To: Design office
Subject: Dancing puppy with a light ball

We supply toy chains and want a battery toy for next Christmas: a dancing puppy that balances a light ball on its nose. It should play a tune, run about the floor and get itself away from furniture without help. Every so often it should bow forward on its chest until the ball is within 40 mm of the floor, then push itself upright again. The ball spins at 100 rpm or more and throws moving red, green and blue spots round a dim room.

We plan on 200,000 a year. The puppy stands in its window box ready to play, ball on, so it must fit 210 mm high, 160 mm long and 105 mm wide. With cells it should weigh under 280 g. It runs at 4.5 V on three AAA cells (IEC LR03, 10.5 by 44.5 mm at most). On a hard floor we want at least 0.12 m/s, and the whole act should come round every 10 to 15 seconds.

It is for children from three years, indoors, to EN 71-1 and EN 62115. They will hold the ball, force the legs and block the wheels, and none of that may break it. The ball must come off by hand without damage and go back on. The cells may be reached only with a tool, and whatever the parent undoes must stay with the toy.

The price aim is 5 dollars ex works without cells, so please spend motors and electronics carefully.

The maker is a normal toy factory. It has die casting, sewing, stamping, plastic and rubber moulding, blow moulding, spray and pad printing, and board assembly. Suppliers nearby do turned and headed parts, springs, wood, cartons, small motors and fasteners.

## Design

**What the act demands**

1. **Loads.** I size for the full 280 g, or 2.75 N. I place the centre of mass about 3.5 mm ahead of the wheels and 62 mm up, an estimate until a toy is weighed. Bowed by 64°, it lies about 15 mm ahead of the point where the belly touches the floor. The forelegs must then prop 2.75 N × 15 mm = 41 N mm; I design for 50. The other load case is a child holding something that turns.

**One motor for driving, turning and bowing**

2. **Motor count.** Separate motors for two wheels and the legs would need three motors, their switches, and sensors to find walls and leg positions. The price aim decides against that. One brushed size 130 motor does all three jobs.

3. **Upright gear train.** The swivel below needs a vertical shaft, so the motor stands upright and every stage down to that shaft is a plain spur pair. A lying motor would need another angled stage. Teeth of 8:32, 10:30 and 10:30 give 36:1. A 12:15 bevel pair makes 45:1 at the wheel. The motor's free speed at 4.5 V is 12,500 × 4.5/6 = 9,375 rpm; I count on 7,500 under load. The wheel then turns at 167 rpm, and a 16 mm tyre gives 0.14 m/s.

4. **Turning away.** Both wheels sit in a cup that swivels about the upright shaft; one is driven, the other runs free. A dry thrust ring of 5.9 mm mean radius holds the heading with about 2.75 N × 0.3 × 5.9 mm = 5 N mm. When an obstacle stops the driven wheel, its pinion walks the cup round until the toy can leave. Nothing steers, so it runs in wide curves.

**Getting down and up again**

5. **Crank, not reversing legs.** Gearing the legs directly would mean reversing the motor and sensing both ends. A crank swings them through 100° while the motor runs one way. The rocker is 9 mm long, so the crank is 9 × sin 50° = 6.9 mm; the link is 32 mm. A 40:1 worm on the upright shaft gives one turn in 11.5 s. Its lead angle is 5.7° against a friction angle of about 11° for dry acetal on nylon, so it holds any pose without a brake; greased, that is to be tested.

6. **Torque.** 50 N mm at the shoulders asks a little over 40 N mm of the crank. The upright shaft gives 18 N mm rated; × 40 × about 0.3 worm efficiency is 216 N mm. A sprung toothed clutch slips at about 100 N mm and protects the teeth.

7. **Forced legs.** Each leg needs 25 N mm and slips on its hub at about 80. Three unevenly spaced teeth lock in one position only. A leg left out of time meets a stop on the shoulder pad, and the next stroke turns it home.

8. **Not falling backward.** The toy would balance at about 4° of back lean, since its centre of mass lies 3.5 mm ahead of the axle and 54 mm above it. Runners beside the battery door touch the floor at about 1°.

**A ball that spins round still lamps**

9. **Size.** The ball is 60 mm across. An 80 mm ball on the same nose would stand 210 mm high and leave no room in the box.

10. **What turns.** If the lamps turned they would need slip rings. I keep the stem and lamp board still and turn the clear shell round them. Flat facets inside it break up the light. An N20 gear motor hides in the snout, since one in the ball would show. It gives 150 rpm free at 4.5 V and about 130 loaded.

11. **Held or pulled.** A 7 N spring presses the ball's post on its spindle. Two rubbing faces slip at 7 N × 0.22 × 3.9 mm = 6 N mm, against the motor's rated 11. The whole ball unit plugs into the nose with a key, a latch and two spring contacts.

**Skin, bones and cells**

12. **Body.** Two ABS shells with 1.8 mm walls meet on the centre plane and include the head and hind legs. Blow moulding would be light, but it can't form the internal bosses and seats. Four screws join them from the right; nose, tail and switch are trapped in the seam.

13. **Gearbox.** Its two ABS halves carry the shafts in greased moulded holes. Die-cast zinc would weigh about six times as much at the same walls, in a toy that has to lift itself. Ball bearings would spend money on lightly loaded shafts.

14. **Cells.** Two lie side by side and the third behind them, so the box is 23.4 mm wide round the cells. Three abreast would take 10.5 mm more between the hind soles. The door's M2 screw has a waist that runs free in the lug, so it stays with the door; it enters a brass insert. The screw alone would let the door come right off the toy, so a nylon strap ties it to the battery box. The strap slides through a slot behind the cells, and its barbed foot is pressed into the door. The slot opens in a level boss, since on the box's sloping flank the head would land one shoulder at a time and could work its way through. The head is 4.4 mm wide and 3.2 mm high, and the slot measures only 2.7 mm from corner to corner, so the head can't pass at any tilt. It stops the door about 12 mm out; the door's rear wall needs about 8 mm to come clear.

**How the pieces are made at 200,000 a year**

- Shells, forelegs, ears, tail, collar, nose, stem, band, gearbox, swivel, battery box, door and knob: injection-moulded ABS. Most are parted where they are open or at their seam, with draft along the pull.
- Ball halves: polycarbonate, clear and tough, moulded in polished cavities over faceted cores.
- Gears, crank, link, rocker, hub, spindle, wheels and door strap: moulded nylon or acetal, with unlike plastics in most running pairs. Tyres: moulded TPE.
- Four special shafts: cold-headed steel, with flats where the rocker and hub are pressed on.
- Contacts: stamped phosphor bronze in nose and stem; nickel-plated steel in the battery bay. Springs: coiled wire.
- Bought: motors, brass motor pinion, plain pins, speaker, switch, screws, insert and cells.

**Leads and board**

One board plays the tune and switches both motors; the lamps flash by themselves. Running current is 0.28 + 0.06 + 0.08 + 0.05 = 0.47 A. A resettable fuse holds 0.75 A and trips at 1.5 A. A stalled drive motor draws 0.75 A, 0.94 A in all, which needn't trip it; the board must get a current cut-off. The slide switch works a transistor, so it carries almost no current. Clips under the back keep the cell and switch leads clear of the crank. The switch has the only three-way plug.

**Order of assembly**

1. Build the upright shaft with its gears, swivel and wheels.
2. Lay shaft, gears, motor and clutch into the left gearbox half; close it, then add crank, link, rocker, cross shaft and hub.
3. Fit contacts to battery box and nose, the door strap to the box, and the ball motor to the nose. Build the ball on its stem.
4. Lay speaker, board, gearbox, battery box, nose, switch and tail into the left shell and plug in the leads. Screw on the right shell, and the battery box to it.
5. Cement the collar, press on the ears and screw on the forelegs with their springs.
6. Load the cells, press the door onto its strap and close it, plug in the ball and test.

For service, the cells need one screw and the ball none. Reaching the gearbox means taking off a foreleg and a pressed-on ear, so it is a factory job at best.

**Check against the brief**

- Box: met, at about 190 mm high, 141 mm long from switch knob to ball, and 93 mm wide, against 210, 160 and 105.
- Mass under 280 g: estimated at 240 g; to be tested.
- 4.5 V from three AAA cells: met, 3 × 1.5 V; a 10.5 by 44.5 mm cell has 10.7 by 47.5 mm, spring included.
- Speed, act and spin: 0.14 m/s, 11.5 s and 130 rpm by calculation; to be tested under load. Only about 3 s of each act is driving; the buyer must say if that is enough.
- Ball within 40 mm of the floor: about 26 mm under the band by geometry with the wheels straight; to be tested. Missed with them turned across: one then stands 6.7 mm ahead and the mass only 3.5, so no bow starts. The mass must move over 8 mm ahead, or the wheels be straightened first.
- Getting away from furniture: to be tested on several floors.
- Tune, and spots seen round a dim room: to be tested.
- Held ball, forced legs, blocked wheels: slip paths are provided; to be tested.
- Ball off and on by hand: latch estimated at 2 to 6 N; to be tested.
- Cells behind a tool: met, by the door's M2 screw.
- What the parent undoes stays with the toy: not shown yet. The screw stays with the door, and the strap ties the door to the battery box. How hard a pull the strap's pressed foot withstands is to be tested.
- EN 71-1 and EN 62115: to be tested.
- Price: not costed. One main motor, no sensors, moulded bearings and standard motors serve it.

Weak spots that stay open: the balance depends on a few millimetres of mass position, which must be worked out from weighed pieces. Without its ball the mass lies up to about 2 mm behind the axle: the puppy sits on its runners but can't bow. If a shoulder hub's press fit loosens, only its ribs keep the leg in the body; their hold must be pull-tested. Some roots inside the shells are still sharp, for example at the ear bearings, the speaker bosses and the screw tubes in head and chest, and need the others' 0.5 mm radius, then watching in drop tests.

design.py (build123d, millimetres) builds the pieces and their assembly, and ends with product, the parts list, where each made piece names the folder of its shop programs. Its other words: bodies: what moves as one, the first standing still; joins: how the copies of a body hold; joints: a tree, each at 0 in the pose drawn; holds_by: the pair that keeps a setting, or hand, or load; flexible: thin and springy; stops: copies that meet at the end of a range; loops: pins that close a linkage; couples: gears, screws, belts and cables; rolls: how it runs on the floor; rocks: how it rocks; springs: their two ends; cables: drawn only; order: each copy with the way it comes from, and how far; show: about six seconds of the product at work; along: threaded on before the wire is fixed; planet: wheels on a carrier; bends: pressed aside as the other moves; yearly: how many are made in a year; spec: the ratings, loads, sizes and flows of such a product; drives: what moves each axis. Part 1 of 3:

FILE: design.py
"""Dancing puppy that balances a spinning light ball on its nose. x is forward, y its left; the swivel stands on the origin."""

import math
from functools import cache
from itertools import combinations, pairwise, product as pairs

from build123d import *


# ---- Mouldings and screws
WALL = 1.8  # body shells
LIMB_WALL = 1.5  # forelegs and ears
THIN = 1.4  # gearbox, swivel and door
RIB = 1.1
DRAFT, FINE_DRAFT, SKIN_DRAFT, SHUT_OFF = 1, 0.6, 2, 3
ROOT_R = 0.5  # at the foot of a rib or boss; a corner between two walls has half the wall
SCREW, PILOT, CLEAR, RECESS = 2.3, 1.8, 2.6, 4.8  # thread, its pilot, its clearance hole, room for the head
SHORT, LONG = 6, 8  # screw lengths
WASHER_HEAD = 6.6
BOSS, TUBE = 4.6, 7.2  # round a pilot, round a head
SHAFT, THICK_SHAFT = 2, 3
RUN, GRIP, LIGHT_GRIP = 0.2, 0.05, 0.03  # play of a running hole; interference on the thick shafts, and on the thin ones or in ABS: 1.7% of strain at most

# ---- Sculpted forms. A form is blended from rounded volumes, each one
# (x, z, half length, half height, lean, height at which its crown starts, rise of the crown, fullness, blend radius).
TRUNK = [
    (0, 35, 38, 31, 0, 0, 30.5, 2.4, 0),  # barrel
    (-7, 20, 25, 16, 0, 0, 26, 2.6, 1),  # belly
    (18.5, 40, 24.5, 29, 17, 0, 27, 2.2, 1),  # chest
    (18.5, 57, 27, 21, 17, 0, 24.5, 2.3, 0.8),  # neck
    (-19.5, 37, 6, 30, 0, 0, 29, 2.3, 2.5),  # welt over the loins
    (-38, 39, 30, 31, 0, 0, 29.5, 2.2, 0.8),  # rump
]
HEAD = [
    (12.5, 91.5, 26.5, 25.5, 0, 0, 29, 2.15, 0.8),  # skull
    (27, 84.5, 22, 20.5, 17, 4, 27, 2.3, 2.2),  # cheek
    (34.5, 97, 12.5, 13, 0, 3, 19, 2.2, 2),  # jaw
    (42.5, 106, 4, 7.5, 0, 1, 11, 2.2, 1.2),  # chin
    (22, 103, 11, 14, 17, 0, 23, 2, 1.5),  # bridge
    (28.5, 111, 14, 14.5, 17, 0, 22, 2.3, 0.7),  # muzzle
    (26, 119.5, 8, 6.5, 17, 0, 14, 2.4, 0.8),  # root of the nose
]
EAR_ROOT = [(-1.5, 100, 5, 5.5, 0, 20, 8, 2.3, 1)]
HIND_LEG = [
    (-33.5, 39, 22.5, 16, -20, 28, 15.5, 2.15, 0),  # thigh
    (-36, 27, 13, 14, 0, 28, 14, 2.2, 2),  # ankle
    (-36, 17, 19, 7.5, 7, 33, 11, 2.6, 1.5),  # foot
    (-23, 16, 11, 8.5, 0, 33, 12, 2.3, 2.5),  # paw
    (-19, 15.5, 8, 7.5, 0, 35, 6, 2.2, 0.3),  # middle toe
    (-17, 15.5, 7.5, 7, 0, 30, 6, 2.2, 0.3),  # inner toe
]
FORELEG = [  # about the shoulder
    (0, 0, 15.5, 15.5, 0, 2, 12.5, 2.15, 0),  # shoulder
    (8, -13, 22, 10, 55, 2, 11.5, 2.2, 1.5),  # shank
    (21.5, -27.9, 14.5, 8.5, -12, 5, 10.5, 2.3, 2.5),  # paw
    (28.5, -25.5, 9, 7.5, -12, 6, 6, 2.2, 0.4),  # middle toe
    (30.5, -24.5, 8.5, 7.5, -12, 2, 6, 2.2, 0.3),  # inner toe
]
EAR = [(0, -8, 8.5, 14, 0, 1, 6, 2.6, 0), (-0.5, -23, 10.5, 13, 0, 1, 6, 2.4, 3)]  # about its peg: top, lobe
TAIL = [(-57, 65.5, 6.5, 7, 0, 0, 6, 2, 0), (-51.5, 70, 6, 7, 0, 0, 5.5, 2, 1.5), (-50.5, 75.5, 5.3, 5.3, 0, 0, 5.3, 2, 0.6)]  # root, curl, tip
# Each form is lofted through sections along a spine: (x, z, heading, cone angle of the section, sections since the last station).
POLE = 88.5
BODY_SPINE = [(-37, 38, 0, -POLE, 0), (-37, 38, 0, 0, 14), (-15, 39, 0, 0, 16), (-2, 43, 22, 0, 8), (10, 52, 47, 0, 8), (18, 66, 73, 0, 10), (26, 96, 73, 0, 20), (26, 96, 73, POLE, 40)]
HIND_SPINE = [(-37, 21, 8, -POLE, 0), (-37, 21, 8, 20, 30), (-37, 21, 8, POLE, 30)]
FORE_SPINE = [(0, 0, -52, -POLE, 0), (0, 0, -52, 0, 10), (15, -21, -52, 0, 12), (22, -28, -15, 0, 8), (22, -28, -15, POLE, 20)]
EAR_SPINE = [(0, -3, -90, -POLE, 0), (0, -3, -90, 0, 8), (0, -24, -90, 0, 8), (0, -24, -90, POLE, 8)]
TAIL_SPINE = [(-56, 66, 40, -POLE, 0), (-56, 66, 40, 0, 8), (-51, 73, 70, 0, 8), (-51, 73, 70, POLE, 14)]

# ---- Body shells
LIP = 1.2  # height of the lip along the seam
CHIN_SCREW, CHEST_SCREW = (41, 102.5), (26.5, 17)
SHELL_SCREWS = [(-34.5, 61), (-7, 94), CHIN_SCREW, CHEST_SCREW]
CHEST_FLAT = (3.2, 48)  # a flat on the mouth of the chest screw's tube lets the lip pass: from the screw's axis, and degrees below ahead
MOUTH = [(41.7, 110.3), (38.5, 106.5), (35, 104.6), (31.5, 104), (29.2, 106), (29.3, 109)]  # x, z of the crease of its smile
MOUTH_DEPTH, MOUTH_FLANK, MOUTH_RISE = 0.5, 20, 5
SCREW_SEAT = 3  # from the seam to the heads
SOUND_SLOTS = [((-10, 40.5), (-9, 28), (-3, 16)), ((-5, 39), (-4, 29.5), (0.5, 20.5)), ((0.5, 37), (1, 31), (3, 26))]
SLOT_W = 1.8
DIMPLE_AT, DIMPLE_R = (-27.5, 40.5), 2.2  # in the right thigh
EYE_AT, EYE_R, EYE_PROUD = (13.5, 17), 12, 0.9  # x, y
BROW_AT, BROW_L, BROW_R = (3.5, 18.5), 10, 1.6
SHOULDER = (19.5, 37)  # x, z of the forelegs' axis
PAD_D, PAD_Y = 29, 31.2  # the round pad behind each foreleg
LEG_Y = PAD_Y + 0.4
HOME_RIB, HOME_STOP, HOME_PLAY = 128, (10, 3, 3.5), 3  # the way a rib in the foreleg points; radius, diameter and height of its two stops on the pad; degrees to spare
PAW_RIBS = [((5, -37), (25, -14)), ((18.3, -21.7), (28, -39))]  # about the shoulder: across the ankle, and from there to the sole
EAR_AT, EAR_Y, EAR_SEAT_Y, EAR_FLARE = (-1, 99), 28.4, 18.5, 10  # x, z of the peg; outer and inner face of its bearing
EAR_PEG, EAR_PEG_D, EAR_BEARING, EAR_AXLE_L = 6.5, 5.4, 8.2, 64
COLLAR = Location((20, 0, 61), (0, 18, 0))
COLLAR_W, COLLAR_T, COLLAR_TAPER, COLLAR_PEG = 4.9, 1.4, 0.3, 2.2
COLLAR_SINK, CEMENT = 0.4, 0.05  # the groove in the neck that keeps a fingernail from under the collar; a cemented gap
COLLAR_PEGS, STUDS = (-9, 12), (30, 60, 90, 120, 150)  # along the collar's frame; degrees from the throat
TAIL_SEAT = Location((-53, 0, 65), (0, -27, 0))
TAIL_NECK = (12, 8)  # length, width
RIM_D, RIM_Z, WELL_D = 32, 2.6, 28.8  # the rim round the swivel
SKID_X, SKID_Z = -7, 0.9  # a skid on each side keeps the dog from leaning sideways
RUNNER = [(-17.5, 5), (-17.5, 3), (-33, 0.4), (-39, 10), (-30, 10)]  # x, z of a fin beside the door. Its heel meets the floor at 1 degree of back lean; the dog would balance at 4
RUNNER_HEEL = 2.5
LEAD_CLIPS, CLIP_Y, CLIP_SLOT = [(-43, 57), (-13, 59.5)], 3, (1, 5.5)  # x, z of slotted ribs that keep the leads under the back; their edge; the slot's width and depth

# ---- Ball unit, along the snout from the ball's centre
SNOUT = Location((41, 0, 160), (0, 17, 0))
BALL_R, FACET_R, FACET_STEPS = 30, 27.8, 4
RIM_R, SPIGOT_R, SEAT_R = 27, 28.2, 29.4  # the cemented joint under the band
BAND_W, BAND_R, BAND_RIBS = 4.4, 31.3, 100
NECK_D, NECK_BORE, NECK_END = 13, 10.9, -34.6
POST_D, POST_END, POLE_BOSS = 7.6, -3, 0.6
NOSE_TOP, NOSE_BASE, NOSE_FLOOR = -35.4, -39, -50
NOSE_OUTLINE = [(10, 0), (7, 6.5), (0, 10.5), (-6.5, 10.5), (-9.5, 5.5), (-10, 0)]  # half of a rounded triangle
NOSE_TUBE, NOSE_FLANGE, NOSE_KEY, NOSE_END = 13.2, (5, 8.4, 8), 2.4, -60
STEM_D, STEM_FLAT, STEM_KEY = 10, 4.5, 4.4  # diameter; from the axis to the contact flats and to the key flat
SOCKET_D = STEM_D + 0.15  # the stem slips in by hand
LATCH_ENDS, LATCH_Z, LATCH_T, LATCH_W, LATCH_BARB, LATCH_WINDOW = (-40.5, -49.3), -48, 1, 4.4, 0.4, 3.9  # holds the ball, which weighs 0.3 N, with 2 to 6 N
LAMP_SEAT, LAMP_D, LAMP_T, LAMP_HOLE, LAMP_PITCH = -4.8, 26, 1, 7.8, 8.8
LAMP_PADS = [(-5.5, 9), (-5.5, -9)]  # plus, minus
SPINDLE_D, SPINDLE_WAIST, SPINDLE_TOP = 5.2, 3.6, 3
COUPLING_D, COUPLING_TOP, GATE_FLAT = 6.6, -39.5, 2.85
STRIP_T, STRIP_W, STRIP_WIDE, STAKE = 0.25, 2.6, 3.8, 1.2  # contact strips and the pegs that hold them
STRIP_END, STRIP_ROOT, STEM_STAKES = -16, 11, (-25, -20.5)  # the stem contact's solder end, and the length of its wide root
STRIP_FLATS, STRIP_BENDS, STRIP_R = (30.5, 0.85, 1.5), (-45, 45), 0.5  # its tip is cranked inward
STRIP_WINDOW, GUARD_Y = (-48, -45.3), 3.8  # the tip passes through a window in the stem and lies behind the stem's end
LEAF_START, LEAF_STAKES = -63, (-58.6, -56)
LEAF_FLATS, LEAF_BENDS, LEAF_R, LEAF_FREE = (13.3, 3.15, 1.8), (30, -60), 0.9, 5  # free, it reaches 0.5 into the stem's contact: 0.7 N
BALL_MOTOR_FACE = NOSE_FLOOR - THIN
MOTOR_PLAY, MOTOR_FLOAT = 0.12, 0.4  # room beside and behind each motor

# ---- Gearbox: motor 8:32, 10:30, 10:30 to the upright shaft; 12:15 to the wheel
MODULE, BACKLASH, SHIFT, SPREAD = 0.5, 0.1, 0.3, 0.05  # spread: added to each centre distance
MOTOR_TEETH, FIRST_TEETH, PINION_TEETH, WHEEL_TEETH = 8, 32, 10, 30
BEVEL_TEETH, WORM_TEETH = (12, 15), 40
CENTRES = MODULE * (PINION_TEETH + WHEEL_TEETH) / 2 + SPREAD
SECOND_X, FIRST_X, MOTOR_X = CENTRES, 2 * CENTRES, 3 * CENTRES
GEAR_FLOOR, GEAR_ROOF, MOTOR_FACE = 23.6, 32.5, 34.3
GEAR_LEVELS, GEAR_FACE = (24.8, 27.3, 29.8), 2  # undersides of the first, second and output wheels
GEAR_TOP = GEAR_ROOF - 0.3
PIN_Z, PIN_L = 21.9, 12
WORM_PITCH_D, WORM_TOP, WORM_CHAMFER = 5, 47.2, 1
CRANK = (-(WORM_PITCH_D + MODULE * WORM_TEETH) / 2 - 2 * SPREAD, 42.5)  # x, z of the worm wheel, whose straight teeth need more room
WORM_WHEEL_W, WORM_ROOM = 2.6, 11.2
UPRIGHT_ENDS, UPRIGHT_COLLAR = (11.5, 49.5), (3.6, 34.9, 35.7)  # collar: diameter, and the faces that output gear and worm are pressed against
PIN_FLOAT = 0.3
CASE_Y = 9  # half the room inside
CASE_OUT = CASE_Y + THIN
CASE_POSTS, CASE_LUG = [(-4, 56), (17.5, 18.2)], (15, 52.5)  # screw bosses; the shells' posts enter the first two
CLUTCH_Y, CLUTCH_HUB, CLUTCH_TEETH, CLUTCH_TOOTH = -5.5, 9, 6, (1.5, 0.75, 0.6)  # tooth: root, tip, height
SPRING_D, SPRING_WIRE, SPRING_ENDS, SPRING_FREE = 5.8, 0.7, (1.7, 7.7), 9  # 18 N: the crank slips at 0.1 N m, and needs 0.03
CRANK_SHAFT_ENDS, COLLAR_D = (-13.2, 11), 6  # it bottoms in the crank, which sets the spring's length
HUB_D, HUB_END, HUB_SINK, CROSS_SHAFT_L = 7, 36.5, 0.9, 50
HUB_RIBS, HUB_RIB_R, HUB_RIB_T, HUB_FLOAT = 3, 5.2, 1.5, 0.6  # the ribs end this short of the shoulder pad's wall, and keep a pulled foreleg in the body
CROSS_FLAT, CROSS_FLAT_L = 1.1, 8.3  # a flat at each end of the cross shaft sets the forelegs to each other
HOME_TEETH = (0, 110, 230)  # unevenly spaced, so that a foreleg locks in one position only
LEG_SPRING = (4.4, 0.6, 4.6, 6.4)  # outside, wire, fitted, free. 14 N: a foreleg slips at 0.08 N m, and needs 0.023
SCREW_SHOULDER = HUB_SINK + LIMB_WALL + LEG_SPRING[2]
BALL_SPRING_L = SCREW_SHOULDER - LIMB_WALL  # the same spring gives 7 N here: a held ball slips on its spindle at 6 N mm, about half the motor's rating
SWING, ROCKER_R = 100, 9  # the forelegs' travel
CRANK_R = ROCKER_R * math.sin(math.radians(SWING / 2))
LINK_Y, LINK_T, LINK_W = -14.7, 2.2, 5
SPAN = math.dist(CRANK, SHOULDER)
LINK_L = math.sqrt(SPAN**2 - (ROCKER_R * math.cos(math.radians(SWING / 2))) ** 2)
LINK_ANGLE = math.degrees(math.atan2(SHOULDER[1] - CRANK[1], SHOULDER[0] - CRANK[0]) + math.acos(LINK_L / SPAN))  # at the outer dead centre: paws down
ROCKER_ANGLE = LINK_ANGLE + 90 - SWING / 2

# ---- Swivel and wheels
TYRE_D, WHEEL_D, WHEEL_Y, AXLE_L = 16, 13, (5.2, 8.2), 24
AXLE_Z, TREAD, RIDGE = TYRE_D / 2, sum(WHEEL_Y) / 2, 0.6
WHEEL_RECESS = (2.4, 5.1)  # radii of a recess in the outer face
RIDGE_FLAT = WHEEL_D / 2 - 0.05  # it breaks the ridge, so that the gate's scar stands free in the tyre's groove
TYRE_GRIP = 0.3  # it slips on its wheel before the bevel teeth come to harm
CUP_D, CUP_TOP_D, COVER_Z, CUP_RIM, CUP_KNEE, CUP_CEILING = 27.6, 21.6, 2.5, 3.8, 10, 16.4
CUP_BLENDS, CUP_POCKET = (8, 1.5), 12.6  # inside radii at the knee and the ceiling; the top of the pocket behind each cheek
THRUST_Z, JOURNAL_D, JOURNAL_TOP = 18.3, 6, 21.8
THRUST_RING = (5.3, 6.5)  # radii; run dry, it keeps the swivel on its heading until the wheel is stopped
COVER_SCREW_X, COVER_SEAT = 8.3, 4.6
BEVEL_FACE = 0.63  # the teeth's small end, as a share of the pitch cone
PINION_RIM = (6, 3.4)  # behind the swivel pinion's teeth: its height over the axle, and its radius
BEVEL_FLOAT, WHEEL_BOSS = 0.05, 0.2  # the teeth push each bevel gear this far, onto its hub; the wheel's hub stands proud of its rim

# ---- Battery bay, in its own frame: x along the cells from the front wall, z from the door. All
BAY = Location((-17.5, 0, 3.5), (0, 23, 0))
CELL_D, CELL_L, CELL_PITCH = 10.3, 44.3, 10.5  # IEC LR03 (AAA), 10.5 x 44.5 at most
CELL_Z = 6.9
TOP_CELL_Z = CELL_Z + CELL_PITCH * math.sqrt(3) / 2
BOX_WALL, CELL_ROOM, PLATE_T, CELL_SPRING = 1.1, 5.35, 0.4, (4.2, 0.4, 3.2, 6.6)  # spring: outside, wire, fitted, free
BOX_L = CELL_L + CELL_SPRING[2] + 2 * PLATE_T + 2 * BOX_WALL
BOX_Y = CELL_PITCH / 2 + CELL_ROOM + BOX_WALL
BAY_Y = BOX_Y + 0.4
WING_Z, WING_Y, WING_RIBS = 5, 14.5, (-14, -29)
PLATE_W, TONGUE_Y, TONGUE_W, TONGUE_TOP = 7, 7.6, 2.4, 20
TONGUE_BARB, BARB_Z = 0.3, (11.5, 15.6)  # a barb on each edge bites into the box
DIVIDER_Y, DIVIDER_H, DIVIDER_PLAY = (2.15, 3.05), 0.9, 0.2  # a rib on each end wall parts the two plates and guides their edges
BOX_SCREW, BOX_SCREW_SEAT = (-46.5, 9.5), 18.2
DOOR_BULGE, DOOR_RIBS, LUG_Z, LUG_W, CATCH_W, CATCH_L = 4.5, (-8, -25, -42), 5.6, 6, 7, 2
DOOR_PARTING = THIN + 0.3  # above it, the edges of the door's rear wall lean in for the mould's shut-off
LUG_X = -BOX_L - 3.8
DOOR_SCREW, DOOR_SCREW_PITCH, DOOR_SCREW_WAIST, LUG_HOLE = 2, 0.4, (1.5, 3.6), 1.7  # the M2 thread is turned through the lug once; then its waist runs free there, and the screw stays with the door
INSERT, INSERT_BOSS, INSERT_SEAT = (3, 3), 6, 2.4  # diameter and length of the brass insert; its boss; the shoulder under it, in which the undone thread lies
STRAP_AT, STRAP_T, STRAP_HALF, STRAP_Z = (-47.35, 8.6), 0.8, (0.9, 2.2), (0.4, 30.6, 33.8)  # the door's strap, clear of the cells' way out: x and y; thickness; half the width of strap and head; foot, underside of the head, top
STRAP_SEAT = 18.6  # the level top of the slot's boss, above the box's sloping flank. Both sides of the head are longer than the slot's diagonal

# ---- Switch, speaker and main board
SWITCH_X, SWITCH_Z = -60, 42  # the back of the switch, over the battery bay
SWITCH_BODY, SWITCH_LEVER, SWITCH_TRAVEL, SWITCH_PINS = (8.5, 3.7, 3.5), (2, 1.5, 3), 2, (-2.5, 0, 2.5)
KNOB, KNOB_PLATE = (4, 3.6, 4.6), (11, 5.6, 1.1)  # along its travel, across, deep
SPEAKER_AT, SPEAKER_Y = (-4, 30.5), 19.5
SPEAKER_D, SPEAKER_H, SPEAKER_RIM, SPEAKER_RIM_H, SPEAKER_TRAY, SPEAKER_FLOOR, SPEAKER_CUP, SPEAKER_VENT = 28, 5, 2, 0.6, 2.6, 22, 13.5, 2.2
SPEAKER_SCREWS, SPEAKER_REST = (-20, 185), 85  # degrees round the rim
BOARD_AT, BOARD_Y, BOARD = (21, 88), 15.5, (39, 24, 1.2)
BOARD_CORNER = 2
BOARD_HOLES = [(-14.5, 8.3), (14.5, 8.3)]
BOARD_PLUGS = {"cells": (-15, -7.7), "speaker": (-1.7, -8.5), "drive": (6.7, -8.5), "spin": (15, -8.5), "lamp": (-8.2, -8.5), "switch": (-15.7, 2.8)}  # all clear of the ball motor
LEAD_D, PLUG_PITCH = 0.9, 1.25  # 28 AWG leads in PicoBlade plugs, 1 A
SWITCH_WAYS = 3  # the switch's plug fits no other socket; its middle way is empty
CELL_LEAD_D, CELL_PLUG_PITCH = 1, 2  # 26 AWG leads in a JST PH plug, 2 A

# ---- Bought motors
MOTOR_D, MOTOR_FLATS, MOTOR_L, MOTOR_CAP, MOTOR_TABS, MOTOR_SHAFT, MOTOR_BOSS = 20.1, 15.1, 25, 5, 6.6, 9, (6.1, 1.6)  # size 130
N20, N20_GEARS, N20_L, N20_TABS, N20_SHAFT, N20_FLAT = (12, 10), 9, 24, 4, (3, 10), 1

UP, DOWN = (Align.CENTER, Align.CENTER, Align.MIN), (Align.CENTER, Align.CENTER, Align.MAX)
RIDGES, CORNERS = 1, -1  # edges that stand out, and inside corners
FAR = 46  # beyond the widest point of a shell


# ---- Shared features
def slope(degrees):
    return math.tan(math.radians(degrees))


def polar(centre, radius, degrees):
    return centre[0] + radius * math.cos(math.radians(degrees)), centre[1] + radius * math.sin(math.radians(degrees))


def from_left(at, y=0, angle=0):
    """At (x, z), with z along the dog's y and x raised by the angle."""
    return Plane((at[0], y, at[1]), x_dir=(math.cos(math.radians(angle)), 0, math.sin(math.radians(angle))), z_dir=(0, 1, 0)).location


def from_right(at, y=0, angle=0):
    return from_left(at, y, angle) * Rot(180, 0, 0)


def oblong(u0, u1, v0, v1):
    return [(u0, v0), (u1, v0), (u1, v1), (u0, v1)]


def cone(start, end, d, draft=0):
    """A round boss or hole, d across at its start, that widens by the draft toward its end."""
    way = Vector(end) - Vector(start)
    at = Plane(start, z_dir=way)
    return Solid.make_cone(d / 2, d / 2 + way.length * slope(draft), way.length, at) if draft else Solid.make_cylinder(d / 2, way.length, at)


def post(at, y0, y1, d, draft=0):
    """The same along y, at (x, z)."""
    return cone((at[0], y0, at[1]), (at[0], y1, at[1]), d, draft)


def prism(points, plane, start, end, draft=0):
    """A polygon on a plane, extruded from start to end; it widens by the draft."""
    foot = Wire.make_polygon([plane.from_local_coords((*p, start)) for p in points])
    top = foot.offset_2d(abs(end - start) * slope(draft), Kind.INTERSECTION) if draft else foot
    return Solid.make_loft([foot, top.translate(plane.z_dir * (end - start))], ruled=True)


def slab(points, y0, y1, draft=0):
    """A prism along y, with its outline in (x, z)."""
    return prism(points, Plane.XZ, -y0, -y1, draft)


def turned(*profile):
    """A body of revolution about z through (radius, z)."""
    with BuildPart() as body:
        with BuildSketch(Plane.XZ):
            Polygon(*profile, align=None)
        revolve(axis=Axis.Z)
    return body.part


def mirror_y(shape):
    return shape.mirror(Plane.XZ)


def creases(solid, way):
    """The edges at which two faces meet at over 30 degrees: RIDGES or CORNERS."""
    sides = {}
    for face in solid.faces():
        for edge in face.edges():
            sides.setdefault(edge, []).append((face.normal_at(edge @ 0.5), edge % 0.5))
    sharp = lambda first, second: first[0].get_angle(second[0]) > 30 and way * first[0].cross(second[0]).dot(first[1]) > 0
    return ShapeList(edge for edge, pair in sides.items() if len(pair) == 2 and sharp(*pair))


def depth(form, x, y, z):
    """How far a point lies outside a sculpted form, whose sides lean in from y = 0 by the draft."""
    total = math.inf
    for cx, cz, rx, rz, lean, base, rise, n, blend in form:
        c, s = math.cos(math.radians(lean)), math.sin(math.radians(lean))
        a, b, h = abs((x - cx) * c - (z - cz) * s) / rx + 1e-6, abs((x - cx) * s + (z - cz) * c) / rz, max(y - base, 0) / rise
        size = (a**n + b**n + h**n) ** (1 / n)
        gap = (size - 1) * size ** (n - 1) / math.hypot(a ** (n - 1) / rx, b ** (n - 1) / rz, h ** (n - 1) / rise)
        total = min(total, gap) - (max(2 * blend - abs(total - gap), 0) ** 2 / (8 * blend) if blend else 0)
    return total + y * slope(SKIN_DRAFT)


def on_skin(form, start, way, offset=0):
    """Where a line from inside a form leaves its skin, offset outward."""
    (x, y, z), (u, v, w) = start, way
    outside = lambda t: depth(form, x + u * t, y + v * t, z + w * t) - offset
    near = far = 0
    while (gap := outside(far)) < 0:
        near, far = far, far + min(max(-gap, 0.6), 6)
    while far - near > 0.002:
        middle = (near + far) / 2
        near, far = (middle, far) if outside(middle) < 0 else (near, middle)
    return Vector(x + u * far, y + v * far, z + w * far)


def sections(form, spine, points, offset, floor):
    """The form's half sections along its spine, which is eased at its stations. They start 3 under the floor."""
    stations = [[p + (q - p) * k / b[4] for p, q in zip(a[:4], b[:4])] for a, b in zip(spine, spine[1:]) for k in range(b[4])] + [spine[-1][:4]]
    for _ in range(6):
        stations[1:-1] = [[(p + 2 * q + r) / 4 for p, q, r in zip(*three)] for three in zip(stations, stations[1:], stations[2:])]
    rows = []
    for x, z, heading, opening in stations:
        ahead, across = Vector(1, 0, 0).rotate(Axis.Y, -heading), Vector(0, 0, 1).rotate(Axis.Y, -heading)
        ways = [ahead * slope(opening) + across * math.cos(math.pi * k / points) + Vector(0, math.sin(math.pi * k / points), 0) for k in range(points + 1)]
        rows.append([on_skin(form, (x, floor - 3, z), way.normalized(), offset) for way in ways])
    return rows


def sculpt(form, spine, points, offset=0, floor=0, past=0, flare=0):
    """The solid half of a form on the +y side of its floor, lofted through its sections. offset: -wall gives the room inside,
    which runs past the floor; flare slants the floor, so that what hangs below z = 0 stands further out."""
    rows = [[p - Vector(0, p.Z * slope(flare), 0) for p in row] for row in sections(form, spine, points, offset, floor)]
    skin = Shell.make_loft([Wire(Edge.make_spline(row, parameters=list(range(points + 1)))) for row in rows]).face()
    block = Solid.make_box(400, 100, 400, Plane((-200, 0, -200))).rotate(Axis.X, flare).translate((0, floor - past, 0))
    return min(block.split(skin, Keep.ALL), key=lambda solid: solid.volume)


def flank(teeth, shift):
    """(radius, half the tooth's angle) up an involute flank of 20 degrees, from the root to the tip."""
    pitch = MODULE * teeth / 2
    base, root, tip = pitch * math.cos(math.radians(20)), pitch - MODULE * (1.25 - shift), pitch + MODULE * (1 + shift)
    involute = lambda r: math.tan(angle := math.acos(min(base / r, 1))) - angle
    half = (MODULE * (math.pi / 2 + 2 * shift * slope(20)) - BACKLASH / 2) / (2 * pitch) + involute(pitch)
    return [(r, half - involute(r)) for r in (root + (tip - root) * k / 4 for k in range(5))]


def toothed(teeth, points, phase=0):
    """The outline of a wheel with that flank on each tooth; phase 0 puts a tooth on +x, 0.5 a gap."""
    at = lambda k, r, angle: Vector(*polar((0, 0), r, 360 * (k + phase) / teeth + math.degrees(angle)))
    edges = []
    for k in range(teeth):
        rising, falling = [at(k, r, -a) for r, a in points], [at(k, r, a) for r, a in points[::-1]]
        edges += [Edge.make_spline(rising), Edge.make_line(rising[-1], falling[0]), Edge.make_spline(falling), Edge.make_line(falling[-1], at(k + 1, points[0][0], -points[0][1]))]
    return Wire(edges)


def spur(teeth, shift, z0, z1):
    """Spur teeth about z. Pinions have a gap on the x axis and wheels a tooth, so that a row of them meshes."""
    return Solid.extrude(Face(toothed(teeth, flank(teeth, shift), 0.5 * (teeth <= PINION_TEETH))), (0, 0, z1 - z0)).translate((0, 0, z0))


def bevel(teeth, mate, phase, back, radius):
    """Straight bevel teeth about z, with the apex at the origin; they run out at back on a rim of that radius."""
    pitch_cone, reach = math.atan2(teeth, mate), MODULE * math.hypot(teeth, mate) / 2
    virtual = teeth / math.cos(pitch_cone)
    rays = [(math.tan(pitch_cone + math.atan((r - MODULE * virtual / 2) / reach)), a / math.cos(pitch_cone)) for r, a in flank(virtual, 0)]
    ends = [toothed(teeth, [(z * r, a) for r, a in rays], phase).translate((0, 0, z)) for z in (BEVEL_FACE * MODULE * mate / 2, back)]
    return Solid.make_loft(ends, ruled=True) & cone((0, 0, back + 1), (0, 0, 0), 2 * radius, -DRAFT)


def shaft_profile(d, length, lead=0.3):
    return [(0, 0), (d / 2 - lead, 0), (d / 2, lead), (d / 2, length - lead), (d / 2 - lead, length), (0, length)]


def shaft(d, length, lead=0.3):
    return turned(*shaft_profile(d, length, lead))


def bore(d, z0, z1, lead=0.3, blind=False):
    """A hole along z with a lead-in at each mouth; a blind one ends at z1."""
    end = [(d / 2, z1)] if blind else [(d / 2, z1 - lead), (d / 2 + lead, z1)]
    return turned((0, z0), (d / 2 + lead, z0), (d / 2, z0 + lead), *end, (0, z1))


def flatted(solid, flat, z0, z1, draft=0):
    """The solid with a flat toward +x between two heights; it moves out by the draft toward z1."""
    return solid.cut(slab([(flat, z0), (10, z0), (10, z1), (flat + abs(z1 - z0) * slope(draft), z1)], -10, 10))


def rib(start, end, y0, y1, thick=RIB):
    """A rib along y between two places (x, z), which thickens toward y1."""
    across = (Vector(end) - Vector(start)).normalized().rotate(Axis.Z, 90) * thick / 2
    return slab([tuple(Vector(at) + across * side)[:2] for at, side in ((start, 1), (start, -1), (end, -1), (end, 1))], y0, y1, FINE_DRAFT)


def staked(x, y, z, blank):
    """A peg along y through a contact strip: with its head as melted down, or as moulded."""
    head, high = 1.9, 0.45
    stud = post((x, z), y - 0.5, y + STRIP_T + (high * (head / STAKE) ** 2 if blank else high), STAKE)
    return stud if blank else stud.fuse(post((x, z), y + STRIP_T, y + STRIP_T + high, head))


# ---- Body shells. Both are drawn on the left side; the right one is then mirrored.
BODY = TRUNK + HEAD + EAR_ROOT


def deck(frame, level, half):
    """All above a small flat seat at that level of a frame; the seat falls away from the seam by its draft."""
    return prism([(-2, level + 2 * slope(FINE_DRAFT)), (half, level - half * slope(FINE_DRAFT)), (half, level + 9), (-2, level + 9)], Plane.YZ, -half, half).moved(frame)


def seats(offset=0):
    return [deck(SNOUT, NOSE_BASE + offset, 17), deck(TAIL_SEAT, offset, 13)]


def door_arc(x, offset=0):
    """The height of the door's outer face in the bay's frame, offset inward."""
    radius = (BOX_L**2 / 4 + DOOR_BULGE**2) / (2 * DOOR_BULGE)
    return radius - DOOR_BULGE - math.sqrt((radius - offset) ** 2 - (x + BOX_L / 2) ** 2)


def above_door(offset, x0, x1, top, y0, y1, draft=0):
    """What lies between the door's curve and a height, in the bay's frame."""
    def outline(y, grow):
        a, m, b = [(x, y, door_arc(x, offset - grow)) for x in (x0 - grow, (x0 + x1) / 2, x1 + grow)]
        return Wire([Edge.make_three_point_arc(a, m, b), *Wire.make_polygon([b, (b[0], y, top + grow), (a[0], y, top + grow), a], close=False).edges()])
    return Solid.make_loft([outline(y0, 0), outline(y1, abs(y1 - y0) * slope(draft))], ruled=True)


def skin_plane(at):
    """The plane that touches the top of the head above (x, y), with its x along the seam."""
    point = on_skin(BODY, (*at, 95), (0, 0, 1))
    normal = Vector(*(depth(BODY, *(point + step)) - depth(BODY, *(point - step)) for step in (Vector(1, 0, 0), Vector(0, 1, 0), Vector(0, 0, 1))))
    return Plane(point, x_dir=Vector(0, 1, 0).cross(normal), z_dir=normal)


@cache
def seam(offset):
    """The outline of the shells at the seam, offset outward."""
    rows = sections(BODY, BODY_SPINE, 1, offset, 3)
    points = [row[0] for row in rows[1:-1]] + [row[1] for row in rows[-2:0:-1]]
    return Face(Wire(Edge.make_spline([(p.X, 0, p.Z) for p in points], periodic=True)))


def lip(offset, y0, y1, gap):
    """All inside the seam's outline and under the seats, offset outward: the left shell's lip, or its groove in the right one.
    Both stop a gap short of the collar's groove, which needs the whole wall behind it."""
    under_collar = slab(oblong(-FAR, FAR, -COLLAR_W / 2 - gap, COLLAR_W / 2 + gap), -5, 5).moved(COLLAR)
    return Solid.extrude(seam(offset), (0, y1 - y0, 0)).translate((0, y0, 0)).cut(*seats(offset), under_collar)


def collar_pegs():
    return [((p := (COLLAR * Pos(x, 0, 0)).position).X, p.Z) for x in COLLAR_PEGS]


def mouth():
    """A shallow V crease that opens along the mould's pull."""
    line, steps = Edge.make_spline([Vector(x, 0, z) for x, z in MOUTH]), 24
    def section(share):
        root, across = on_skin(BODY, line @ share, (0, 1, 0), -MOUTH_DEPTH), (line % share).cross(Vector(0, 1, 0))
        return Wire.make_polygon([root, *(root + Vector(0, MOUTH_RISE, 0) + across * side * MOUTH_RISE * slope(MOUTH_FLANK) for side in (1, -1))])
    return Solid.make_loft([section(k / steps) for k in range(steps + 1)])


def runner():
    with BuildPart() as fin:
        with BuildSketch(Plane.XZ):
            Polygon(*RUNNER[::-1], align=None)
            fillet(vertices().sort_by(Axis.Y)[0], RUNNER_HEEL)
        extrude(amount=BAY_Y + WALL - 0.1, dir=(0, 1, 0), taper=FINE_DRAFT)
    return fin.part


def home_stops():
    """They lie just beyond the ends of a foreleg's swing. A leg that was forced out of time meets one, and the next stroke turns it home."""
    radius, d, high = HOME_STOP
    spare = HOME_PLAY + math.degrees(math.asin((d + RIB) / 2 / radius))
    return [post(polar(SHOULDER, radius, angle), PAD_Y + high, PAD_Y - 0.5, d, DRAFT) for angle in (HOME_RIB - spare, HOME_RIB + SWING + spare)]


def box_screw():
    return (p := (BAY * Pos(BOX_SCREW[0], 0, BOX_SCREW[1])).position).X, p.Z


@cache
def shell_skin():
    """The outside of half the dog: trunk, head and hind leg, with mouth, collar groove, eye, brow, shoulder pad, ear bearing, rim, skid, rail and runner."""
    with BuildPart() as skin:
        add(sculpt(BODY, BODY_SPINE, 56))
        add([mouth(), collar_band(-COLLAR_SINK, COLLAR_W + 2 * CEMENT, 0, past=10)], mode=Mode.SUBTRACT)
        add(sculpt(HIND_LEG, HIND_SPINE, 44, floor=8))
        fillet(edges(Select.NEW).sort_by(SortBy.LENGTH)[-1], ROOT_R)
        with Locations(skin_plane(EYE_AT).offset(EYE_PROUD - EYE_R)):
            Sphere(EYE_R, arc_size1=20, align=None)
        with BuildSketch(skin_plane(BROW_AT).offset(-BROW_R * 0.6)):
            with BuildLine():
                ThreePointArc((0, -BROW_L / 2), (-BROW_R, 0), (0, BROW_L / 2))
                Line((0, BROW_L / 2), (0, -BROW_L / 2))
            make_face()
        revolve(axis=Axis(skin_plane(BROW_AT).offset(-BROW_R * 0.6).origin, skin_plane(BROW_AT).y_dir))
        add(post(SHOULDER, PAD_Y, 15, PAD_D, SKIN_DRAFT))
        fillet(edges(Select.NEW), WALL / 2)
        add(home_stops())
        add(post(EAR_AT, EAR_Y - 0.3, 22, EAR_BEARING, SKIN_DRAFT))
        rim = Solid.make_cylinder(RIM_D / 2, 8, Plane((0, 0, RIM_Z - 1))) & slab(oblong(-20, 20, RIM_Z, 12), 0, 20, -DRAFT).rotate(Axis((-RIM_D / 2, 0, RIM_Z), (0, 1, 0)), -3)
        add(rim)
        skid_y = math.sqrt((RIM_D + WELL_D) ** 2 / 16 - SKID_X**2)
        add(slab([(SKID_X - 2, 4.5), (SKID_X - 0.6, SKID_Z), (SKID_X + 0.6, SKID_Z), (SKID_X + 2, 4.5)], skid_y - 3, skid_y + 1.2, -DRAFT))
        add(above_door(-0.8, -BOX_L, 3, 9, 0, BAY_Y + WALL, -DRAFT).moved(BAY))  # the rail beside the door
        add(runner())
        add(seats(), mode=Mode.SUBTRACT)
    return skin.part


def shell_mounts():
    """What both shells carry inside, grown from the wall toward the seam. All"""
    guide = KNOB_PLATE[1] / 2 + 0.2 + RIB
    wing_rib = lambda x: slab(oblong(x - RIB / 2, x + RIB / 2, -DOOR_BULGE, WING_Z + 4), BAY_Y - 0.6, FAR, FINE_DRAFT).moved(BAY)
    return [
        *[post(at, CASE_OUT + 0.1, FAR, TUBE - 1, FINE_DRAFT).fuse(post(at, CASE_OUT + 1, CASE_OUT - 1.8, RECESS - 0.2, -3)) for at in CASE_POSTS],
        *[wing_rib(x) for x in WING_RIBS],
        slab(oblong(SWITCH_X - 12, SWITCH_X + RIB, SWITCH_Z - guide, SWITCH_Z + guide), 0, FAR, FINE_DRAFT),
    ]


def rooted(*features):
    """Takes ribs and bosses out of the room that is being built, each with a rounded root."""
    for feature in features:
        add(feature, mode=Mode.SUBTRACT)
        fillet([edge for edge in edges(Select.NEW) if edge.center().Y > 0.1], ROOT_R)


def shell_openings():
    """Seats and openings that the shells close round. All but the well"""
    switch_l, switch_w, switch_h = SWITCH_BODY
    face, plate = SWITCH_X - switch_h, KNOB_PLATE[1] / 2 + 0.2
    bay = [(0.3, -12), (0.3, 12), (-BOX_L - 0.3, 12), (-BOX_L - 0.3, LUG_Z + THIN + 0.3), (-BOX_L - 1.9, LUG_Z + THIN + 0.3), (-BOX_L - 1.9, -12)]
    return [
        cone((0, 0, SKID_Z), (0, 0, CUP_KNEE + 2), WELL_D).rotate(Axis.Z, -90),
        slab(bay, BAY_Y, -2, SHUT_OFF).moved(BAY),
        slab(oblong(LUG_X - LUG_W / 2 - 0.8, -BOX_L + 1, -4, LUG_Z + THIN + 3.5), LUG_W / 2 + 0.3, -2, 3).moved(BAY),
        slab(oblong(-1, 5, THIN - 0.1, 6), CATCH_W / 2 + 0.3, -2, DRAFT).moved(BAY),
        *[slab(oblong(x - 3, x + 3, WING_Z - 0.05, WING_Z + BOX_WALL + 0.1), WING_Y + 0.2, 10, DRAFT).moved(BAY) for x in WING_RIBS],
        cone((0, 0, NOSE_BASE - 4), (0, 0, NOSE_BASE + 2), NOSE_TUBE + 0.2).moved(SNOUT),
        slab(oblong(0, NOSE_FLANGE[1] - 0.3, NOSE_BASE - 4, NOSE_BASE + 2), NOSE_KEY / 2 + 0.05, -2).moved(SNOUT),
        slab(oblong(-TAIL_NECK[0] / 2 - 0.1, TAIL_NECK[0] / 2 + 0.1, -4, 2), TAIL_NECK[1] / 2 + 0.1, -2, SHUT_OFF).moved(TAIL_SEAT),
        slab(oblong(face, SWITCH_X, SWITCH_Z - switch_w / 2 - 0.05, SWITCH_Z + switch_w / 2 + 0.05), switch_l / 2 + 0.05, -2, FINE_DRAFT),
        slab(oblong(face + 0.8, SWITCH_X - 1, SWITCH_Z - 2, SWITCH_Z + 2), 13, -2, FINE_DRAFT),
        slab(oblong(SWITCH_X - 2, SWITCH_X + 3, SWITCH_Z - 1.2, SWITCH_Z + 1.2), switch_l / 2 - 0.8, -2, DRAFT),
        slab(oblong(face - KNOB_PLATE[2] - 0.3, face + 0.05, SWITCH_Z - plate, SWITCH_Z + plate), (KNOB_PLATE[0] + SWITCH_TRAVEL) / 2 + 0.4, -2, FINE_DRAFT),
        slab(oblong(face - 8, face - 0.5, SWITCH_Z - KNOB[1] / 2 - 0.2, SWITCH_Z + KNOB[1] / 2 + 0.2), (KNOB[0] + SWITCH_TRAVEL) / 2 + 0.35, -2, 3),
    ]


def cored(at, y, d, short=1.6):
    """A core pin in a boss, from its face at y to just under the skin."""
    end = min(on_skin(BODY, (at[0] + u, 0, at[1] + v), (0, 1, 0), -short).Y for u, v in oblong(-d / 3, d / 3, -d / 3, d / 3))
    return post(at, y - 0.5, min(end, y + 9 * d), d + 0.04, -FINE_DRAFT)


@cache
def shell_room():
    with BuildPart() as room:
        add(sculpt(TRUNK + HEAD, BODY_SPINE, 36, -WALL, past=LIP + 0.3))
        add(sculpt(HIND_LEG, HIND_SPINE, 30, -WALL, floor=9))
        pad = post(SHOULDER, PAD_Y - WALL, 12, PAD_D - 2 * WALL, SKIN_DRAFT)
        add(pad.fillet(WALL / 2, pad.faces().sort_by(Axis.Y)[-1].edges()))
        rooted(*shell_mounts())
    return room.part


def speaker_bosses():
    return [polar(SPEAKER_AT, (SPEAKER_D + BOSS) / 2 + 0.2, angle) for angle in SPEAKER_SCREWS]


def board_bosses():
    return [(BOARD_AT[0] + x, BOARD_AT[1] + z) for x, z in BOARD_HOLES]


def lead_clip(at):
    """A rib under the back with a slot into which the leads are pressed"""
    (x, z), (wide, deep) = at, CLIP_SLOT
    slot = prism([(CLIP_Y - 1, z - wide), (CLIP_Y + 0.5, z - wide / 2 - 0.06), (CLIP_Y + deep, z - wide / 2), (CLIP_Y + deep, z + wide / 2), (CLIP_Y + 0.5, z + wide / 2 + 0.06), (CLIP_Y - 1, z + wide)], Plane.YZ, x - 2, x + 2)
    return rib((x, z - 2.5), (x, z + 15), CLIP_Y, FAR).cut(slot)


@cache
def shell_form(left):
    """A shell as its solid outside and the hollow that is taken from it."""
    with BuildPart() as outside:
        add(shell_skin())
        if left:
            add(lip(-WALL / 2 - 0.03, 0, -LIP, 1))
        else:
            add([post(at, SCREW_SEAT, FAR, RECESS, FINE_DRAFT).fuse(post(at, FAR, 0, CLEAR)) for at in SHELL_SCREWS], mode=Mode.SUBTRACT)
            add(post(box_screw(), BOX_SCREW_SEAT, FAR, RECESS, FINE_DRAFT).fuse(post(box_screw(), FAR, BOX_SCREW_SEAT - THIN - 1, CLEAR)), mode=Mode.SUBTRACT)
            with Locations(on_skin(HIND_LEG, (DIMPLE_AT[0], 20, DIMPLE_AT[1]), (0, 1, 0), DIMPLE_R - 0.7)):
                Sphere(DIMPLE_R, mode=Mode.SUBTRACT)
        with BuildSketch(Plane.XZ.offset(-15)):
            for slot in SOUND_SLOTS:
                SlotArc(Edge.make_three_point_arc(*slot), SLOT_W)
        extrude(amount=-20, mode=Mode.SUBTRACT)
        add(post(SHOULDER, 20, FAR, HUB_D + 0.8), mode=Mode.SUBTRACT)
        add(post(EAR_AT, EAR_SEAT_Y, FAR, EAR_PEG_D + 2 * RUN, FINE_DRAFT), mode=Mode.SUBTRACT)
        add([post(at, 15, FAR, COLLAR_PEG + 0.1) for at in collar_pegs()], mode=Mode.SUBTRACT)
    decks = [deck(SNOUT, NOSE_BASE - WALL, 19).fuse(deck(SNOUT, NOSE_BASE - WALL + 1, 18)), deck(TAIL_SEAT, -WALL, 16)]  # the walls under nose and tail
    ear_bearing = post(EAR_AT, EAR_SEAT_Y, FAR, EAR_BEARING, DRAFT)
    with BuildPart() as hollow:
        add(shell_room())
        if left:
            rooted(*[post(at, -1, FAR, BOSS, FINE_DRAFT) for at in SHELL_SCREWS])
            rooted(*[lead_clip(at) for at in LEAD_CLIPS])
            rooted(*[post(at, BOARD_Y, FAR, BOSS, FINE_DRAFT) for at in board_bosses()])
            add([*decks, ear_bearing], mode=Mode.SUBTRACT)
            add([post(at, SPEAKER_Y - RIB, FAR, BOSS, FINE_DRAFT) for at in speaker_bosses()], mode=Mode.SUBTRACT)
            for angle in (*SPEAKER_SCREWS, SPEAKER_REST):  # ledges under the speaker's rim
                turn = Location((SPEAKER_AT[0], 0, SPEAKER_AT[1]), (0, -angle, 0))
                add(slab(oblong(SPEAKER_D / 2 - 1.8, SPEAKER_D / 2 + 1.6, -RIB / 2, RIB / 2), SPEAKER_Y, FAR, FINE_DRAFT).moved(turn), mode=Mode.SUBTRACT)
            add(post(polar(SPEAKER_AT, SPEAKER_D / 2 + 1.5, SPEAKER_REST), SPEAKER_Y - 1.5, FAR, 2.6, FINE_DRAFT), mode=Mode.SUBTRACT)
            add([cored(at, -1, PILOT) for at in SHELL_SCREWS] + [cored(at, BOARD_Y, PILOT) for at in board_bosses()])
            add([post(at, SPEAKER_Y - RIB - 0.5, SPEAKER_Y - RIB + SHORT + 0.6, PILOT + 0.04, -FINE_DRAFT) for at in speaker_bosses()])
        else:
            end, edge = BALL_MOTOR_FACE - N20_L - MOTOR_FLOAT, 2.8  # a rib behind the ball motor takes the push of plugging the ball in
            ramp = prism([(edge - 0.5, end - 1.3), (edge + 1.3, end + 0.5), (edge - 0.5, end + 0.5)], Plane.YZ, -2, 2)
            rooted(slab(oblong(-RIB / 2, RIB / 2, end - 14, end), edge, FAR, FINE_DRAFT).cut(ramp).moved(SNOUT))
            add(slab(oblong(-3, 3, end - 4, end - 4 + RIB), 5, FAR, FINE_DRAFT).moved(SNOUT), mode=Mode.SUBTRACT)
            add(decks, mode=Mode.SUBTRACT)
            add(lip(-WALL / 2 + 0.03, -1, LIP + 0.2, 0.7))
            tubes = [post(at, 0, FAR, TUBE, FINE_DRAFT) for at in SHELL_SCREWS]
            rooted(tubes[0])
            add([*tubes[1:], ear_bearing], mode=Mode.SUBTRACT)  # these lean on the ear's bearing, or on the wall
            add([post(at, 1, -1, BOSS + 0.15, 3) for at in SHELL_SCREWS])
            flat, toward = CHEST_FLAT
            add(slab(oblong(flat, TUBE / 2 + 0.3, -2, 2), LIP + 0.2, -1, DRAFT).moved(Location((CHEST_SCREW[0], 0, CHEST_SCREW[1]), (0, toward, 0))))
            add(rib(polar(CHIN_SCREW, TUBE / 2 - 0.8, 0), polar(CHIN_SCREW, TUBE, 0), LIP + 0.2, FAR, RECESS), mode=Mode.SUBTRACT)  # ties the chin's tube to the wall
            add(post(box_screw(), BOX_SCREW_SEAT - THIN, FAR, TUBE, FINE_DRAFT), mode=Mode.SUBTRACT)
        add([cored(at, CASE_OUT - 1.8, 2.6) for at in CASE_POSTS])
        add(shell_openings())
    return outside.part, hollow.part


def hollowed(outside, hollow, left=True):
    with BuildPart() as piece:
        add(outside)
        add(hollow, mode=Mode.SUBTRACT)
        if not left:
            mirror(about=Plane.XZ, mode=Mode.REPLACE)
    return piece.part


def make_left_shell():
    return hollowed(*shell_form(True))


def make_right_shell():
    return hollowed(*shell_form(False), left=False)


# ---- Forelegs, ears, collar and tail
def clutch_teeth(level, play=0, home=False):
    """Ridges across a clutch face, pointing to -z; with play, the notches for them. They ride out when a child forces the legs. home: the forelegs' uneven ones."""
    root, tip, high = CLUTCH_TOOTH
    section = [(-root / 2 - play, level), (root / 2 + play, level), (tip / 2 + play, level - high - play / 2), (-tip / 2 - play, level - high - play / 2)]
    reach = HUB_D / 2 + (1 if play else -0.2)
    if home:
        return [prism(section, Plane.YZ, 1, reach).rotate(Axis.Z, angle) for angle in HOME_TEETH]
    return [prism(section, Plane.YZ, -reach, reach).rotate(Axis.Z, 360 * k / CLUTCH_TEETH) for k in range(CLUTCH_TEETH // 2)]


@cache
def foreleg_form():
    """An open shell with a boss that turns on its hub, clutch teeth, a recess for the spring and its screw, a rib for the stops, and two ribs in the paw."""
    floor = HUB_END - LEG_Y
    with BuildPart() as outside:
        add(sculpt(FORELEG, FORE_SPINE, 36))
        add(post((0, 0), floor + LIMB_WALL, 20, RECESS, DRAFT), mode=Mode.SUBTRACT)
    with BuildPart() as hollow:
        add(sculpt(FORELEG, FORE_SPINE, 24, -LIMB_WALL, past=1))
        add(post((0, 0), 0, 20, HUB_D + 2.8, DRAFT), mode=Mode.SUBTRACT)
        add([rib(*ends, high, 20, 0.9) for ends, high in zip(PAW_RIBS, (1, 1.5))], mode=Mode.SUBTRACT)
        add(rib(polar((0, 0), HUB_D / 2, HOME_RIB), polar((0, 0), PAD_D, HOME_RIB), 0.2, 20, 1), mode=Mode.SUBTRACT)
        add(post((0, 0), floor, -1, HUB_D + RUN, FINE_DRAFT))
        add([tooth.moved(from_left((0, 0), 0, 90)) for tooth in clutch_teeth(floor, home=True)], mode=Mode.SUBTRACT)
        add(post((0, 0), 0, floor + LIMB_WALL, THICK_SHAFT + RUN))
    return outside.part, hollow.part


def make_left_foreleg():
    return hollowed(*foreleg_form())


def make_right_foreleg():
    return hollowed(*foreleg_form(), left=False)


@cache
def ear_form():
    """An open shell that flares from the head, with a peg on which it swings."""
    end = EAR_AXLE_L / 2 - EAR_Y + 0.4
    socket = bore(THICK_SHAFT - LIGHT_GRIP, -EAR_PEG, end, blind=True).moved(from_left((0, 0))).fuse(post((0, 0), end, end + 0.8, THICK_SHAFT - LIGHT_GRIP, -SHUT_OFF))
    peg = lambda top: post((0, 0), -EAR_PEG, 0, EAR_PEG_D, FINE_DRAFT).fuse(post((0, 0), 0, top, EAR_PEG_D + 1.3, DRAFT))
    with BuildPart() as outside:
        add([sculpt(EAR, EAR_SPINE, 20, flare=EAR_FLARE), peg(3)])
    with BuildPart() as hollow:
        add(sculpt(EAR, EAR_SPINE, 16, -LIMB_WALL, past=1, flare=EAR_FLARE))
        add(peg(10), mode=Mode.SUBTRACT)
        add(socket)
    return outside.part, hollow.part


def make_left_ear():
    return hollowed(*ear_form())


def make_right_ear():
    return hollowed(*ear_form(), left=False)


def make_ear_axle():
    return shaft(THICK_SHAFT, EAR_AXLE_L)


def round_neck(angle, height, offset):
    start = (COLLAR * Pos(0, 0, height)).position
    return on_skin(BODY, start, (COLLAR * Pos(*polar((0, 0), 1, angle), height)).position - start, offset)


def collar_band(inner, wide, taper, past=0):
    """A band round half the neck from an offset under the skin, running so many degrees past the seam; each edge draws in from the seam by the taper, for draft."""
    def section(angle):
        half, outer = wide / 2 - taper * abs(math.sin(math.radians(angle))), COLLAR_T
        return Wire.make_polygon([round_neck(angle, h, o) for h, o in ((-half, inner), (-half, outer), (half, outer), (half, inner))])
    return Solid.make_loft([section(angle) for angle in range(-past, 181 + past, 10)])


def collar(left):
    with BuildPart() as piece:
        add(collar_band(CEMENT - COLLAR_SINK, COLLAR_W, COLLAR_TAPER))
        for angle in STUDS:
            with Locations(round_neck(angle, 0, COLLAR_T - 0.3)):
                Sphere(0.95)
        for x, z in collar_pegs():
            y = on_skin(BODY, (x, 0, z), (0, 1, 0), COLLAR_T / 2).Y
            add(post((x, z), y, y - 4, COLLAR_PEG))
        if not left:
            mirror(about=Plane.XZ, mode=Mode.REPLACE)
    return piece.part


def make_left_collar():
    return collar(True)


def make_right_collar():
    return collar(False)


def tail_core():
    """The tail is cored from below"""
    blade = prism(oblong(-60, -51, -2.6, 2.6), Plane.XY, 68.5, 55, DRAFT)
    return blade.fuse(cone((-51, 0, 78), (-51, 0, 55), 5, DRAFT), cone((-54, 0, 72), (-54, 0, 55), 4.6, DRAFT))


def make_tail():
    long, wide = TAIL_NECK
    with BuildPart() as tail:
        add(sculpt(TAIL, TAIL_SPINE, 18))
        add(deck(TAIL_SEAT * Rot(0, 180, 0), -0.02, 13), mode=Mode.SUBTRACT)
        add(slab(oblong(-long / 2, long / 2, -WALL - 0.5, 1), wide / 2, 0, SHUT_OFF).moved(TAIL_SEAT))  # neck and flange in the seam
        add(slab(oblong(-long / 2 - 1.2, long / 2 + 1.2, -WALL - 1.5, -WALL - 0.1), 0, wide / 2 + 1, -DRAFT).moved(TAIL_SEAT))
        mirror(about=Plane.XZ)
        add(tail_core(), mode=Mode.SUBTRACT)
    return tail.part


# ---- Nose and ball unit, about the ball's centre with z along the snout
LEAF_Y = N20[1] / 2 + 0.1 + 1.3  # the faces that carry the nose contacts

def nose_bores():
    """The keyed socket for the stem, and the pocket for the ball motor."""
    socket = flatted(cone((0, 0, NOSE_FLOOR), (0, 0, NOSE_TOP + 1), SOCKET_D), STEM_KEY + 0.1, NOSE_FLOOR, NOSE_BASE - 1)
    lead = cone((0, 0, NOSE_TOP - 0.5), (0, 0, NOSE_TOP + 0.1), SOCKET_D - 0.02, 45)
    w, h = N20[0] / 2 + MOTOR_PLAY, N20[1] / 2 + MOTOR_PLAY
    pocket = prism(oblong(-w, w, -h, h), Plane.XY, BALL_MOTOR_FACE, NOSE_END - 1, FINE_DRAFT).fuse(prism(oblong(-w, w, -h, h), Plane.XY, NOSE_END + 0.9, NOSE_END - 0.1, 20))
    return socket.fuse(lead), pocket.fuse(cone((0, 0, BALL_MOTOR_FACE - 1), (0, 0, NOSE_FLOOR), COUPLING_D + 0.6))


def barb(play=0):
    """The latch's barb in (x, z), with a gentle ramp above and a steep one below."""
    back, tip = -SOCKET_D / 2 - 0.05, LATCH_BARB - STEM_D / 2 + play
    return [(back, LATCH_Z + 1.1 + 2 * play), (tip, LATCH_Z + 0.15 + play / 2), (tip, LATCH_Z - 0.15 - play / 2), (back, LATCH_Z - 0.6 - play)]


def latch():
    """A tongue in a window of the socket, which clicks into the stem"""
    (root, end), face = LATCH_ENDS, barb()[0][0]
    return slab([(face, root + 1), *barb(), (face, end), (face - LATCH_T, end), (face - LATCH_T, root + 1)], -LATCH_W / 2, LATCH_W / 2)


def make_nose(blank=False):
    def outline(z, size):
        points = [(x * size, y * size, z) for x, y in NOSE_OUTLINE]
        return Wire([Edge.make_spline(points, [(-0.1, 1, 0), (-0.05, -1, 0)]), Edge.make_line(points[-1], points[0])])
    with BuildPart() as nose:
        add(Solid.make_loft([outline(NOSE_BASE, 1), outline(NOSE_TOP - 1.2, 0.93), outline(NOSE_TOP, 0.76)]))
        add(deck(Rot(0, 180, 0), -NOSE_BASE, 17), mode=Mode.SUBTRACT)
        add(cone((0, 0, NOSE_FLOOR), (0, 0, NOSE_BASE + 1), NOSE_TUBE))  # all below the cap
        flange = NOSE_BASE - WALL - 0.1
        back, front, side = NOSE_FLANGE
        add(slab(oblong(-back, front, flange - 1.3, flange), 0, side, -DRAFT))
        add(slab(oblong(0, front - 0.4, flange - 0.5, NOSE_BASE + 0.5), 0, NOSE_KEY / 2))
        add(slab(oblong(-N20[0] / 2 - 1.5, N20[0] / 2 + 1.5, NOSE_END, NOSE_FLOOR + 0.5), 0, LEAF_Y, -DRAFT))
        add([staked(0, LEAF_Y, z, blank) for z in LEAF_STAKES])
        for low, y in ((NOSE_FLOOR, 3.4), (NOSE_FLOOR - 0.8, 5.4)):  # the contact's window
            add(slab(oblong(-STRIP_W / 2 - 0.5, STRIP_W / 2 + 0.5, low, flange - 2), y, 9, DRAFT), mode=Mode.SUBTRACT)
        add(slab(oblong(-STRIP_WIDE / 2 - 0.3, STRIP_WIDE / 2 + 0.3, LEAF_STAKES[1] + 1.2, NOSE_FLOOR + 1), LEAF_Y - 0.2, 9, DRAFT), mode=Mode.SUBTRACT)  # it springs from its stake on
        add(slab(oblong(-9, -LATCH_WINDOW, NOSE_FLOOR, LATCH_ENDS[0]), 0, 9, DRAFT), mode=Mode.SUBTRACT)
        split(bisect_by=Plane.XZ, keep=Keep.BOTTOM)
        mirror(about=Plane.XZ)
        add(nose_bores(), mode=Mode.SUBTRACT)
        add(latch())
    return nose.part


def bent_path(at, way, flats, bends, radius):
    """A contact's middle line in (y, z)."""
    path = []
    for flat, angle in zip(flats, (*bends, 0)):
        path.append(Edge.make_line(at, at := at + way * flat))
        if angle:
            centre = at + way.rotate(Axis.Z, math.copysign(90, angle)) * (radius + STRIP_T / 2)
            path.append(Edge.make_three_point_arc(*(centre + (at - centre).rotate(Axis.Z, angle * k / 2) for k in range(3))))
            at, way = path[-1].end_point(), way.rotate(Axis.Z, angle)
    return Wire(path)


def leaf_path():
    """The nose contact bends toward the stem and away again."""
    return bent_path(Vector(LEAF_Y + STRIP_T / 2, LEAF_START), Vector(0, 1), LEAF_FLATS, LEAF_BENDS, LEAF_R)


def leaf_outline():
    """Its root is wide, for the stakes; its spring is narrow. (x, length along it)"""
    root, end = LEAF_STAKES[1] - LEAF_START + 2.2, leaf_path().length
    half = [(STRIP_WIDE / 2, 0), (STRIP_WIDE / 2, root - 0.6), (STRIP_W / 2, root), (STRIP_W / 2, end)]
    return half + [(-x, s) for x, s in half[::-1]]


def make_nose_contact():
    with BuildPart() as leaf:
        with BuildSketch(Plane.YZ):
            with BuildLine():
                add(leaf_path())
            trace(line_width=STRIP_T)
        extrude(amount=STRIP_WIDE / 2, both=True)
        add(slab([(x, LEAF_START + s) for x, s in leaf_outline()], 0, 10), mode=Mode.INTERSECT)
        add([post((0, z), 0, 10, STAKE + 0.1) for z in LEAF_STAKES], mode=Mode.SUBTRACT)
    return leaf.part


def stem_strip_path():
    return bent_path(Vector(STEM_FLAT + STRIP_T / 2, STRIP_END), Vector(0, -1), STRIP_FLATS, STRIP_BENDS, STRIP_R)


def stem_strip_outline():
    """(x, length along it from the solder end)"""
    half = [(STRIP_WIDE / 2, 0), (STRIP_WIDE / 2, STRIP_ROOT), (STRIP_W / 2, STRIP_ROOT + 0.6), (STRIP_W / 2, stem_strip_path().length)]
    return half + [(-x, s) for x, s in half[::-1]]


def make_stem_contact():
    with BuildPart() as strip:
        with BuildSketch(Plane.YZ):
            with BuildLine():
                add(stem_strip_path())
            trace(line_width=STRIP_T)
        extrude(amount=STRIP_WIDE / 2, both=True)
        add(slab([(x, STRIP_END - s) for x, s in stem_strip_outline()], 0, 10), mode=Mode.INTERSECT)
        add([post((0, z), 0, 10, STAKE + 0.1) for z in STEM_STAKES], mode=Mode.SUBTRACT)
    return strip.part


def stem_bores():
    """The spindle's bore, with a step that keeps its coupling in, and the pilot for the lamp board's screw."""
    top, step = POST_END - 0.2, COUPLING_TOP + 0.2
    wide = SPINDLE_D + RUN + 2 * (top - step) * slope(0.5)
    return (turned((0, NOSE_FLOOR), (COUPLING_D / 2 + 0.22, NOSE_FLOOR), (COUPLING_D / 2 + 0.12, step), (wide / 2, step), ((SPINDLE_D + RUN) / 2, top), (0, top)),
            cone((LAMP_PITCH, 0, LAMP_SEAT), (LAMP_PITCH, 0, LAMP_SEAT - 6.5), PILOT))
